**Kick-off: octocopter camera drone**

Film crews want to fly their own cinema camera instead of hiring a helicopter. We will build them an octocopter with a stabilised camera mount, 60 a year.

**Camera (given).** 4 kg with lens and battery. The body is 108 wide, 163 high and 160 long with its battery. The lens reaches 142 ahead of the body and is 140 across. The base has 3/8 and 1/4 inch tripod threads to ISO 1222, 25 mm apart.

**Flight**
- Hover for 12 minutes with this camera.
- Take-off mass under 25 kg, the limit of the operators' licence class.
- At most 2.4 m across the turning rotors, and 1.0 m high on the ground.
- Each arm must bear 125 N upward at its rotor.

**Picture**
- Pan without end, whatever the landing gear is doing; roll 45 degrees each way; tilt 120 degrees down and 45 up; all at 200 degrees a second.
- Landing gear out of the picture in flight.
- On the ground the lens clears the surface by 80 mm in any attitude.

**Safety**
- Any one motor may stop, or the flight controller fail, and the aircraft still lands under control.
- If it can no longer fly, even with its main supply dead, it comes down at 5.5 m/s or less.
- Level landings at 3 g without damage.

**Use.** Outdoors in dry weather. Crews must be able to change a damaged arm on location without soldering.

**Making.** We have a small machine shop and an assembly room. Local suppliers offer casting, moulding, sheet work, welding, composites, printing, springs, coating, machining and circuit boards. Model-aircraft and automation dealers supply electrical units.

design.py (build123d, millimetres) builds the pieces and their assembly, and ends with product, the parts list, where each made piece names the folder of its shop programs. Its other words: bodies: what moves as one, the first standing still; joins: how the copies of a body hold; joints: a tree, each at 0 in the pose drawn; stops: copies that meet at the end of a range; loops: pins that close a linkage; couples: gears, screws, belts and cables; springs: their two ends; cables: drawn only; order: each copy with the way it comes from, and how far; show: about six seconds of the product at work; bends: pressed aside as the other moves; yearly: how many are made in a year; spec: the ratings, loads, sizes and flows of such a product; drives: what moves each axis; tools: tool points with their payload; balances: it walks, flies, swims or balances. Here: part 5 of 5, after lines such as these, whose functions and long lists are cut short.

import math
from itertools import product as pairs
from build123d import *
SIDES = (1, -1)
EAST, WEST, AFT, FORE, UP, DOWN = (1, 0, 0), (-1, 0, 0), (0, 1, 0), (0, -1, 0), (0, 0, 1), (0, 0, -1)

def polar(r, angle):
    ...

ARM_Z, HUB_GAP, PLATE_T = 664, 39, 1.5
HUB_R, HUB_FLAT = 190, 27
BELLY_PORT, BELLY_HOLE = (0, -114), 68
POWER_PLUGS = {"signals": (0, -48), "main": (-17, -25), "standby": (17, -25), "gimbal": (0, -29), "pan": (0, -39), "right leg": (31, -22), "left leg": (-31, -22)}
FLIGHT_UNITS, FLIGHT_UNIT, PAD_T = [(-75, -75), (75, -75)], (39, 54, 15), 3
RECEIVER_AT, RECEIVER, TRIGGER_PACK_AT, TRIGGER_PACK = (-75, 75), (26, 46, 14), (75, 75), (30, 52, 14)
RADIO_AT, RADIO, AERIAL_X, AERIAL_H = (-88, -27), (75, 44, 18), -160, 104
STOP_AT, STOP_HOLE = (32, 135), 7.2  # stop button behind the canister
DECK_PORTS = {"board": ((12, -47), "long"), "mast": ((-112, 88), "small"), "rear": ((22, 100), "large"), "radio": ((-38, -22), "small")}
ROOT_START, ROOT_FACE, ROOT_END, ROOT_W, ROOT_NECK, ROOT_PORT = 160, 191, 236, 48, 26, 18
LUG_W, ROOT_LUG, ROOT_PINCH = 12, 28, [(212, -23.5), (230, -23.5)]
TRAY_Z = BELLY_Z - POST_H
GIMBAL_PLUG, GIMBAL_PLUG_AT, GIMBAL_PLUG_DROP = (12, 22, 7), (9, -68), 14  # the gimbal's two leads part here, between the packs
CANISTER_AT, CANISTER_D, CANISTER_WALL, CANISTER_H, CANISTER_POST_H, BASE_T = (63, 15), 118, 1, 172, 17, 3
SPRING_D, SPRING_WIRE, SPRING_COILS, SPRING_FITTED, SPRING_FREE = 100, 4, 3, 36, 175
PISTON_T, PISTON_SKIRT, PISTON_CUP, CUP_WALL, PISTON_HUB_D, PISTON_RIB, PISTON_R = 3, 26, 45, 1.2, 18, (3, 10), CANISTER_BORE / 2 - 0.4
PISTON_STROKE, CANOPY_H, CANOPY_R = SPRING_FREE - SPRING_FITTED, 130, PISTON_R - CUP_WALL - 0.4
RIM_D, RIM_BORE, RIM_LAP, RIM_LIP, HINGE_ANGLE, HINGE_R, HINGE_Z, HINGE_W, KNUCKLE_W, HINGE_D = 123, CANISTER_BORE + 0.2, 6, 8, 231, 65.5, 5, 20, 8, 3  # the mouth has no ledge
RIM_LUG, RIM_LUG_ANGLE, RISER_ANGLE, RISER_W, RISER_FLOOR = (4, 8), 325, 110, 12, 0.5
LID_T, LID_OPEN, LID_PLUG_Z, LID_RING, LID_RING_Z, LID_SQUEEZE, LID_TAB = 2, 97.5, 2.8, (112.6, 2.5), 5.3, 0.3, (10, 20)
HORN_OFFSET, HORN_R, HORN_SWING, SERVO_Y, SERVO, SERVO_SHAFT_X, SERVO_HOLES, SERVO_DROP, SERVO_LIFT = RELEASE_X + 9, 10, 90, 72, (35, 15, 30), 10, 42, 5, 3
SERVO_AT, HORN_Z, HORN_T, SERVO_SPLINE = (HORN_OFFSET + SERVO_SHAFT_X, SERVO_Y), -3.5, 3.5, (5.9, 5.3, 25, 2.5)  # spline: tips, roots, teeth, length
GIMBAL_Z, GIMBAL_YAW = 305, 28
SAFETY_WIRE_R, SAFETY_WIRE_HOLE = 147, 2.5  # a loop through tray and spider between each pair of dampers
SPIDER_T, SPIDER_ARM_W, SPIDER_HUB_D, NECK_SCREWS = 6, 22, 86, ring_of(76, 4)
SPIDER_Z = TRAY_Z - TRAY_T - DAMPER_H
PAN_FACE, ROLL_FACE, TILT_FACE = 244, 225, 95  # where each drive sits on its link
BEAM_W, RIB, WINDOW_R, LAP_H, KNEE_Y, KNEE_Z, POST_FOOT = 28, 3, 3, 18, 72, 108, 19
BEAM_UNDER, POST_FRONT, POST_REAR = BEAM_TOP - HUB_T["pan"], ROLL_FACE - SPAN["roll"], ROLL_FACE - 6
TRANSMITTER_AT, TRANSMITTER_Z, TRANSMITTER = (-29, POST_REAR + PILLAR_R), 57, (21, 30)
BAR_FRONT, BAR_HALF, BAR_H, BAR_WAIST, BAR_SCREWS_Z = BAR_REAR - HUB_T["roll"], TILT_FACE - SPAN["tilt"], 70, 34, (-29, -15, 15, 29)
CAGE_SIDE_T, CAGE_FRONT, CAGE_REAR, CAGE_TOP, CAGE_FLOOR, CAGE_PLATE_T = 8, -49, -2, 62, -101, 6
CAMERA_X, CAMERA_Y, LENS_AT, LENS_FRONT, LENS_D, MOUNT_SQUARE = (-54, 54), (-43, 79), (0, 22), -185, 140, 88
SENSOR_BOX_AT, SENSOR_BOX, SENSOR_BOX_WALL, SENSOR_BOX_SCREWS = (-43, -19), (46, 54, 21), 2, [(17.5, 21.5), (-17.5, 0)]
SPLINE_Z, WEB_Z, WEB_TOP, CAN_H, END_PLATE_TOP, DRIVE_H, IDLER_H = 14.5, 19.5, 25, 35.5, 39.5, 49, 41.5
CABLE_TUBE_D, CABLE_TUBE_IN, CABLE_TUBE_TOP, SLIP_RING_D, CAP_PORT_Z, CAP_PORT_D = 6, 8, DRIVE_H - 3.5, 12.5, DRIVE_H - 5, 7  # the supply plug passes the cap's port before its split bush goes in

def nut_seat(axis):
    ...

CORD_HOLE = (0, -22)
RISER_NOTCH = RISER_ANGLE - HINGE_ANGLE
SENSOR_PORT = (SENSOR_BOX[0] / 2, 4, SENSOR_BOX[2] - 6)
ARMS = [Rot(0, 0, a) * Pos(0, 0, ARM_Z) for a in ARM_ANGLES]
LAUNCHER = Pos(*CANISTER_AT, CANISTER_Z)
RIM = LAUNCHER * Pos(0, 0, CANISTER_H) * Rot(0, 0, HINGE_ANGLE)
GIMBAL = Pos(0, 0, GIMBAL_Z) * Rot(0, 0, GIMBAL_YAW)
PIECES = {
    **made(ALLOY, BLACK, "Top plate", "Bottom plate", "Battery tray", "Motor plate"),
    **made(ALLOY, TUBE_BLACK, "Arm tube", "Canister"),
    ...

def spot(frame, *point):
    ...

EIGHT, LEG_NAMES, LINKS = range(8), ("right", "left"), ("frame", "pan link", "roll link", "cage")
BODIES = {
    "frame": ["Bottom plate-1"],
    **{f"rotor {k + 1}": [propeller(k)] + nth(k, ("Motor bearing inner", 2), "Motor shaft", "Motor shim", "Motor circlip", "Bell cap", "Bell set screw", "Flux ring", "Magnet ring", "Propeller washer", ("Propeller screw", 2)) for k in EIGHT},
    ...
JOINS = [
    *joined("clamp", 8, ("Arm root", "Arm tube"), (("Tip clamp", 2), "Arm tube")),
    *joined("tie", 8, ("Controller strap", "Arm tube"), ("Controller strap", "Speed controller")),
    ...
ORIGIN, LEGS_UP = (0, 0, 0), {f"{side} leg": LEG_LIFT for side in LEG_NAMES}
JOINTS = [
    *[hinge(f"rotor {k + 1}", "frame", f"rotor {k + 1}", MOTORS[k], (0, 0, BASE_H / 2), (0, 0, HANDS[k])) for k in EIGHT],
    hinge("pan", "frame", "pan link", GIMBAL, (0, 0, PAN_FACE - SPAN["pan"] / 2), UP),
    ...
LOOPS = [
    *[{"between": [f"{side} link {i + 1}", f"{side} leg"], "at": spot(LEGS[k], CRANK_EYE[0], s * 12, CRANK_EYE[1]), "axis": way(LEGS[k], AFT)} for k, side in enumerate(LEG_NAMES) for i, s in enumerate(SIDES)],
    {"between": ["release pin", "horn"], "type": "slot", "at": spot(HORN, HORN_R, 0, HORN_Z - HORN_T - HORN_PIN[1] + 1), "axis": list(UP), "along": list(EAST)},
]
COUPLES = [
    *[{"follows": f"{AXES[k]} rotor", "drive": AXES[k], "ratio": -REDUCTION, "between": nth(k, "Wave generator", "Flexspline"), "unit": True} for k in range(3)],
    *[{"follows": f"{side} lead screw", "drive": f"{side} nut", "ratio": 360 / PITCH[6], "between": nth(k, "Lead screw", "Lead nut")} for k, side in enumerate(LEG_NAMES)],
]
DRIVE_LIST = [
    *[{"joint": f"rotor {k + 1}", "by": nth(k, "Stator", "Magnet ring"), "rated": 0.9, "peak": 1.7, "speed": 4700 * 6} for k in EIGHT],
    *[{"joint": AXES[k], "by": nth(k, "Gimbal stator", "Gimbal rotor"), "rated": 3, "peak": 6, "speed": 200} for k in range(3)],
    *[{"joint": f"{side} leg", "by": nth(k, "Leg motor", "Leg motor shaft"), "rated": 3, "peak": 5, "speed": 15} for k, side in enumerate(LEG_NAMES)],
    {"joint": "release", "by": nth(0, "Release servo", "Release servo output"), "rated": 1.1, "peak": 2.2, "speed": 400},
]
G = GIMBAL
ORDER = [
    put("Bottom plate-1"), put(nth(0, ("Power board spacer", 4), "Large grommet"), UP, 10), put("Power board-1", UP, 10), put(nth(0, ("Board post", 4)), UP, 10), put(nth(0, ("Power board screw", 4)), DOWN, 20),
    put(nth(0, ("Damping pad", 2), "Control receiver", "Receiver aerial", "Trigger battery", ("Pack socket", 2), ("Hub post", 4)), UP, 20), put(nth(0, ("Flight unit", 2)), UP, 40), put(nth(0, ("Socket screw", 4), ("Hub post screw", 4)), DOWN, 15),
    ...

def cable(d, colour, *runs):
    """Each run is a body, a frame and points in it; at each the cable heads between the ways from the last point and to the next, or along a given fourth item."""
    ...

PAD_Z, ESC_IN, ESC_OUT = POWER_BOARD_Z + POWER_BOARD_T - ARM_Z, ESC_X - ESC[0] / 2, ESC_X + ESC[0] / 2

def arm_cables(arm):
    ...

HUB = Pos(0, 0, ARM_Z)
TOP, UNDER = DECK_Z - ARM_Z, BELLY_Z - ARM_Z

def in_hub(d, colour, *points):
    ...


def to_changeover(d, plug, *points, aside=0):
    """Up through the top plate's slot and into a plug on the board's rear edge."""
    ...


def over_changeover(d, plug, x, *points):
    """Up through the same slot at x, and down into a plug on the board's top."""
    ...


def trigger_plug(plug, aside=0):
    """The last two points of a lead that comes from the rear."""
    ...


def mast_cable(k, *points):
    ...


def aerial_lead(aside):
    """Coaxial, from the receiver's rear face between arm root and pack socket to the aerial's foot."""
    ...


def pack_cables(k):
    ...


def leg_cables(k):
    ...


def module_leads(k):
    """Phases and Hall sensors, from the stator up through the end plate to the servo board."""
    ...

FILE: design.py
def down_to_pan(plug, side, *points):
    """From the power board to a plug pair in the battery bay, and on from there."""
    x, y, z, half = side * GIMBAL_PLUG_AT[0], GIMBAL_PLUG_AT[1], UNDER - GIMBAL_PLUG_DROP, GIMBAL_PLUG[1] / 2
    return [in_hub(2.5, "black", (*POWER_PLUGS[plug], PAD_Z + 5, UP), (5 * side, -52, 3, FORE), (3 * side, BELLY_PORT[1] + 15, 0, FORE), (3 * side, BELLY_PORT[1], UNDER + 2, DOWN), (x, BELLY_PORT[1] + 14, z, AFT), (x, y - half, z, AFT)),
            in_hub(2.5, "black", (x, y + half, z, AFT), *points)]


def safety_wire(k):
    """A slack loop of wire rope, closed by a ferrule, that catches the gimbal if its dampers tear."""
    frame, side, low = Rot(0, 0, 45 + 90 * k) * Pos(SAFETY_WIRE_R, 0, 0), SIDES[k % 2], SPIDER_Z - SPIDER_T
    return cable(1.5, "steel", ("frame", frame, (0, 0, SPIDER_Z + 5, UP), (0, 0, TRAY_Z - 1.5, UP), (0, side * 4, TRAY_Z + 1.8, (0, side, 0)), (0, side * 14, TRAY_Z + 1.2), (0, side * 24, SPIDER_Z, DOWN),
                                (0, side * 9, low - 8, (0, -side, 0)), (0, 0, low, UP), (0, 0, SPIDER_Z + 4, UP)))


RISER, RISER_Z = RIM * Rot(0, 0, RISER_NOTCH), (RISER_FLOOR + LID_PLUG_Z) / 2
BRIDLE_D, BRIDLE_L, BRIDLE_X, BRIDLE_FRONT = 2, 900, ROOT_FACE + 4, [(2, 74), (-14, 50), (-24, 10), (-26, -32), (-35, -49), (-44, -66)]
BRIDLE = {1: [(18, 84), (2, 98), (6, 132), (28, 148)], 3: [(0, 78), (-20, 74), (-60, 66)], 5: BRIDLE_FRONT, 7: [*BRIDLE_FRONT, (-34, -98), (40, -102), (100, -72)]}


def bridle_leg(i, k, points):
    """From the canopy to an arm's root; what the way there leaves of its length lies coiled on the canopy."""
    aside, r, lug, deck = (BRIDLE_D + 0.2) * (i - 1.5), HUB_GAP / 2 + 1.4, HUB_GAP / 2 + 4, TOP + 1.3
    loop = [*(polar(r, a) for a in (30, 0, -35)), (LUG_W / 2 + 2, -lug), (-LUG_W / 2 - 2, -lug), *(polar(r, a) for a in (215, 180, 150, 120, 90, 60))]
    runs = [("frame", RISER, (RIM_BORE / 2 - 6, aside, RISER_Z, EAST), (RIM_D / 2, aside, RISER_Z, EAST), (RIM_D / 2 + 6, aside, -8, DOWN), (CANISTER_D / 2 + 2, aside, -40, DOWN), (CANISTER_D / 2 + 4, aside, 20 - CANISTER_H, DOWN),
             (CANISTER_D / 2 + 7, aside + 3, -CANISTER_H - 6)), ("frame", HUB, (*points[0], deck + 1.5), *[(*p, deck) for p in points[1:]]), ("frame", ARMS[k], (ROOT_START - 10, 9, deck), (HUB_R - 2, 9, deck, EAST))]
    laid = [spot(frame, *p[:3]) for _, frame, *run in runs for p in run]
    spare, top = BRIDLE_L - sum(map(math.dist, laid, laid[1:])), SPRING_FITTED + PISTON_T + CANOPY_H - CANISTER_H
    turns = (spare - 45) / (2 * math.pi * 42)
    coil = [(*polar(39 + step / 4, 360 * turns * (step / 24 - 1) + 30), top + (i + 0.6) * (BRIDLE_D + 0.1)) for step in range(23)]
    return cable(BRIDLE_D, "black", ("piston", RISER, (0, 0, top + 1), *coil), *runs, ("frame", ARMS[k], *[(BRIDLE_X, *p) for p in loop]))


PAN_Z, SIDE = GIMBAL_Z + PAN_FACE - ARM_Z, BEAM_W / 2 + 2
PAN_END, ROLL_END, TILT_END = PAN_FACE + nut_seat("pan") - 6, ROLL_FACE + nut_seat("roll") - 6, TILT_FACE + nut_seat("tilt") - 6
LOOM_BEND, LOOM_DIP = 9, 35  # behind the roll drive's cap the loom turns aside and down, clear of the lowered legs
ROLL_CAP = G * Pos(0, ROLL_FACE + DRIVE_H, 0) * Rot(0, LOOM_DIP, 0)
BOX_PORT = (SENSOR_BOX_AT[0] + SENSOR_PORT[0], SENSOR_BOX_AT[1] + SENSOR_PORT[1], CAGE_FLOOR - CAGE_PLATE_T - SENSOR_BOX[2] + SENSOR_PORT[2])
ON_BOARD = (BOX_PORT[0] - 9, BOX_PORT[1], BOX_PORT[2] - 3)
REAR_PORT, MAST_PORT, RADIO_PORT = (DECK_PORTS[name][0] for name in ("rear", "mast", "radio"))

# Rails.
#   22.2 V: two 16 Ah packs in parallel, XT90 plugs, 8 AWG to the power board; 125 A in hover, 360 A for a few seconds. The rotors' circuit has no contactor, and up to the arms' fuses only the packs' own protection guards it.
#     12 AWG pairs with XT60 plugs, and a 60 A fuse in each plus lead, feed the eight 60 A speed controllers (45 A peak each), whose three phases reach the stators through MR60 plugs.
#   22.2 V switched, behind a MOSFET on the power board, with a fuse for each branch:
#     3 A: 1.1 A to each leg motor, whose own driver reads its two limit switches and reports "up" to both flight units. Pan is free wherever the legs stand.
#     3 A: the pan servo board, 1.9 A peak, with CAN in the same cable.
#     5 A: roll and tilt servo boards, gimbal control board and video transmitter, 3.9 A peak together, through three ways of the slip ring for each pole (6 A); CAN takes two more.
#     Each servo board drives its stator, and reads the Hall sensors and the encoder magnet. The camera's video runs in the loom from the control board to the transmitter. The loom's contacts go into their housings after it is threaded through the shafts.
#   5 V main and 5 V standby, 1 A each, from two regulators on the power board, each behind a fuse of its own: one flight unit each, with its satellite receiver.
#     The changeover board, the control receiver and the telemetry radio take either through two diodes, and both flight units hear receiver and radio.
#   7.4 V from the trigger battery, behind a 5 A fuse and the trigger board's switch: that board and the release servo, 3 A peak. The board measures it, and the flight units arm only on its "ready".
#     5 V, 0.1 A, from a regulator on that board: the control receiver's third supply, by the lead to the changeover board and a diode.
# Stop. The changeover board passes one flight unit's motor and leg signals to the power board. The stop button on the ground, the pilot's stop channel, or the trigger before it moves the release servo
#   blanks those outputs, which stops all eight rotors, and opens the switched rail, which stops legs and gimbal. It also takes "ready" from the flight units, which disarm on the ground, so with the button released the rotors stand until the pilot arms them by radio. There are no brakes or fans.
# Parachute. The trigger board fires on its own gyroscope and barometer, or on the pilot's channel, with all else dead.
CABLES = [
    *[c for arm in ARMS for c in arm_cables(arm)],
    *[c for k in range(2) for c in pack_cables(k) + leg_cables(k)],
    *[in_hub(2, "#c02820", (*POWER_PLUGS[name], PAD_Z + 5, UP), (s * 26, -44, 2), (s * 42, -58, -4), (x - s * FLIGHT_UNIT[0] / 2, -62, -8, (s, 0, 0))) for name, s, (x, _) in zip(("main", "standby"), (-1, 1), FLIGHT_UNITS)],
    *[to_changeover(2.5, name, (x - s * FLIGHT_UNIT[0] / 2, -76, -8, (-s, 0, 0)), (7 + s * 36, -67, 0)) for name, s, (x, _) in zip(("main", "standby"), (-1, 1), FLIGHT_UNITS)],
    to_changeover(2.5, "signals", (*POWER_PLUGS["signals"], PAD_Z + 4, UP)),
    to_changeover(2, "trigger", *[(*p[:3], AFT) for p in trigger_plug("link")[::-1]], (-4, -96, 8), (20, -66, 4)),
    in_hub(2.5, "black", (TRIGGER_PACK_AT[0] - TRIGGER_PACK[0] / 2, 58, -11, WEST), (20, 40, 4), (8, 0, 10, FORE), (14, -60, 10, FORE), (9, -104, 6), *trigger_plug("battery")),
    over_changeover(1.8, "stop", 15, (*STOP_AT, TOP - 14, DOWN), (STOP_AT[0] + 2, STOP_AT[1] - 14, 1), (35, 98, 8), (22, 60, 12), (15, 0, 9, FORE), (15, -36, 7, FORE)),
    *[in_hub(1.1, "black", (CANISTER_AT[0] + SERVO_AT[0] - SERVO[0] / 2, CANISTER_AT[1] + SERVO_Y, TOP + 42 - i, WEST), (38 + i, 96, TOP + 30), (REAR_PORT[0] + 5.5 + i, REAR_PORT[1], TOP + 4, DOWN),
             (REAR_PORT[0] + 5.5 + i, REAR_PORT[1], TOP - 3, DOWN), (26 + i, 88, 13, FORE), (20 + i, 0, 14, FORE), (27 + i, -60, 10, FORE), (20 + i, -104, 4), *trigger_plug("servo", i)) for i in (-1.2, 0, 1.2)],
    over_changeover(2, "receiver", 32, (RECEIVER_AT[0] + RECEIVER[0] / 2, 58, -11, EAST), (-22, 36, 4), (-6, 0, 12), (22, -30, 7)),
    over_changeover(2, "radio", -8, (RADIO_AT[0] + RADIO[0] / 2, RADIO_AT[1], TOP + 12, EAST), (*RADIO_PORT, TOP + 1, DOWN), (*RADIO_PORT, TOP - 4, DOWN), (-24, -34, 7)),
    mast_cable(0, (-104, 96, TOP + 30), (*MAST_PORT, TOP + 3, DOWN), (*MAST_PORT, TOP - 3, DOWN), (-96, 74, 7), (-56, 30, 15), (-50, 0, 15.5, FORE), (-62, -32, 10), (FLIGHT_UNITS[0][0] + 8, -48, -6, FORE)),
    mast_cable(1, (62, 112, TOP + 42), (REAR_PORT[0], REAR_PORT[1] + 2, TOP + 6, DOWN), (REAR_PORT[0], REAR_PORT[1] + 2, TOP - 2, DOWN), (26, 86, 8), (46, 30, 15), (50, 0, 15.5, FORE), (62, -32, 10), (FLIGHT_UNITS[1][0] - 8, -48, -6, FORE)),
    *down_to_pan("gimbal", 1, (5, -30, UNDER - 13), (0, -12, UNDER - 16, AFT), (0, 0, PAN_Z + DRIVE_H + 15, DOWN)),
    *down_to_pan("pan", -1, (-5, -44, UNDER - 20), (-1, -37, UNDER - 34, DOWN), (0, -35, PAN_Z + CAP_PORT_Z + 9, DOWN), (0, -26, PAN_Z + CAP_PORT_Z, AFT), (0, -16, PAN_Z + CAP_PORT_Z, AFT)),
    cable(2.5, "black", ("pan link", G, (0, 0, PAN_FACE + CABLE_TUBE_TOP - 5, DOWN), (0, 0, PAN_END + 2, DOWN), (2, 10, PAN_END - 8, AFT), (SIDE, 45, BEAM_UNDER - 3), (SIDE, 110, 158), (SIDE, 185, 112), (SIDE + 4, 205, 58), (28, 236, 30), (28, 252, -2)),
          ("pan link", ROLL_CAP, (3 * LOOM_BEND, 0, 0, AFT), (2 * LOOM_BEND, LOOM_BEND, 0, WEST), (LOOM_BEND, LOOM_BEND, 0, WEST), (*ORIGIN, FORE)),
          ("roll link", G, (0, ROLL_END + 1, 0, FORE), (10, ROLL_END - 7, 0, EAST), (40, BAR_FRONT - 4, 0, EAST), (68, BAR_FRONT - 12, 0), (BAR_HALF - 3, 112, -12), (BAR_HALF - 2, 90, -19), (92, 66, -19), (TILT_FACE + 18, 42, -4),
           (TILT_FACE + 20, 26, 0, FORE), (TILT_FACE + 20, 12, 0, FORE), (TILT_FACE + 8, 0, 0, WEST)),
          ("cage", G, (TILT_END + 2, 0, 0, WEST), (CAMERA_X[1] + 2.5, 0, -10, DOWN), (CAMERA_X[1] + 2, -6, CAGE_FLOOR + 8, DOWN), (CAMERA_X[1] + 1.5, -8, CAGE_FLOOR - 4, DOWN), (42, BOX_PORT[1] + 4, BOX_PORT[2] - 3, WEST),
           (BOX_PORT[0] + 10, BOX_PORT[1], BOX_PORT[2], WEST), (*BOX_PORT, WEST), ON_BOARD)),
    cable(2, "black", ("roll link", G, (0, ROLL_END - 1, 0, FORE), (-10, ROLL_END - 7, 0, WEST), (-40, BAR_FRONT - 4, 0, WEST), (-68, BAR_FRONT - 12, 0), (3 - BAR_HALF, 112, -12), (2 - BAR_HALF, 90, -19), (-92, 66, -20),
                       (-TILT_FACE - 18, 38, -30), (-TILT_FACE - CAP_PORT_Z + 4, 10, -37), (-TILT_FACE - CAP_PORT_Z, 0, -26, UP), (-TILT_FACE - CAP_PORT_Z, 0, -16, UP))),  # branch to the tilt drive
    cable(2, "black", ("pan link", G, (SIDE + 4, 205, 58, (0.1, 0.4, -1)), (34, 250, 16), (33, ROLL_FACE + CAP_PORT_Z - 2, 3), (24, ROLL_FACE + CAP_PORT_Z, 0, WEST), (16, ROLL_FACE + CAP_PORT_Z, 0, WEST))),
    cable(2, "black", ("pan link", G, (SIDE + 4, 205, 58, (0, 1, -0.5)), (SIDE, POST_REAR + 4, 56), (TRANSMITTER_AT[0] + TRANSMITTER[0] / 2, TRANSMITTER_AT[1], TRANSMITTER_Z + 8, WEST))),
    cable(1.5, "black", ("cage", G, ON_BOARD, (BOX_PORT[0], BOX_PORT[1] - 1, BOX_PORT[2] + 1.8, EAST), (BOX_PORT[0] + 7, BOX_PORT[1] + 8, BOX_PORT[2] + 2, AFT), (-14, 43, CAGE_FLOOR - 9, AFT), (-20, CAMERA_Y[1] - 4, CAGE_FLOOR - 7, AFT),
                          (-20, CAMERA_Y[1] + 9, CAGE_FLOOR + 6, UP), (-20, CAMERA_Y[1], CAGE_FLOOR + 16, FORE))),  # camera start and video
    *[module_leads(k) for k in range(3)],
    # cord that keeps the piston captive
    cable(1.5, "white", ("frame", LAUNCHER, (*CORD_HOLE, -BASE_T, UP), (*CORD_HOLE, 2, UP), *[(*polar(30, 30 * k - 60), 8 + k) for k in range(11)]), ("piston", LAUNCHER, (*CORD_HOLE, SPRING_FITTED - 6, UP), (*CORD_HOLE, SPRING_FITTED + PISTON_T, UP))),
    *[safety_wire(k) for k in range(4)],
    # the bridle's four equal legs of aramid cord, 3.5 kN each, are looped round four arm roots and hang the aircraft level
    *[bridle_leg(i, *leg) for i, leg in enumerate(BRIDLE.items())],
    *[aerial_lead(2 * s) for s in SIDES],
]
SPIN = {f"rotor {k + 1}": 1080 for k in EIGHT}


def spin(turns):
    return {name: angle * turns for name, angle in SPIN.items()}


product = {
    "name": "Octocopter camera drone",
    "yearly": 60,
    "pieces": PIECES,
    "bodies": BODIES,
    "joins": JOINS,
    "joints": JOINTS,
    "loops": LOOPS,
    "couples": COUPLES,
    "stops": [{"joint": "lid", "at": LID_OPEN, "between": ["Canister lid-1", "Canister rim-1"]},
              {"joint": "piston", "at": 0, "between": ["Piston rod-1", "Canister base-1"]}],
    "bends": [["Lid ring-1", "Canister rim-1"]],
    "springs": [{"copy": "Launch spring-1", "from": ["frame", spot(LAUNCHER, 0, 0, 0)], "to": ["piston", spot(LAUNCHER, 0, 0, SPRING_FITTED)]}],
    "drives": DRIVE_LIST,
    "tools": [{"on": "Cage floor-1", "at": spot(GIMBAL, 0, 0, 0), "payload_kg": 4}],  # the camera with its lens and battery is this payload
    "balances": True,
    "cables": CABLES,
    "order": ORDER,
    "show": [
        {"move": spin(1), "seconds": 1, "steady": True},
        {"move": {**spin(3), **LEGS_UP}, "seconds": 1.6, "steady": True},
        {"move": {**spin(5), "pan": -120, "tilt": -75, "roll": 25}, "seconds": 1.6, "steady": True},
        {"move": {**spin(7), "pan": 100, "tilt": 30, "roll": -30}, "seconds": 1.8, "steady": True},
        {"move": {**spin(8), "pan": 0, "tilt": 0, "roll": 0}, "seconds": 1, "steady": True},
        {"move": {**spin(9), "right leg": 0, "left leg": 0}, "seconds": 1.2, "steady": True},
    ],
    # the take-off mass with camera and packs is an estimate; power and hours are those of hovering; an arm bears 2.25 times its rotor's full thrust; the release pin is drawn dry
    "spec": {"grams": 20000, "volts": 22.2, "watts": 2780, "run_hours": 0.2, "loads": [{"on": "Motor plate-1", "newtons": 125, "way": list(UP)}],
             "work": [{"drive": "release", "by": "motor", "out": "release pin", "travel": 14, "newtons": 125, "rated": 2200}]},
}
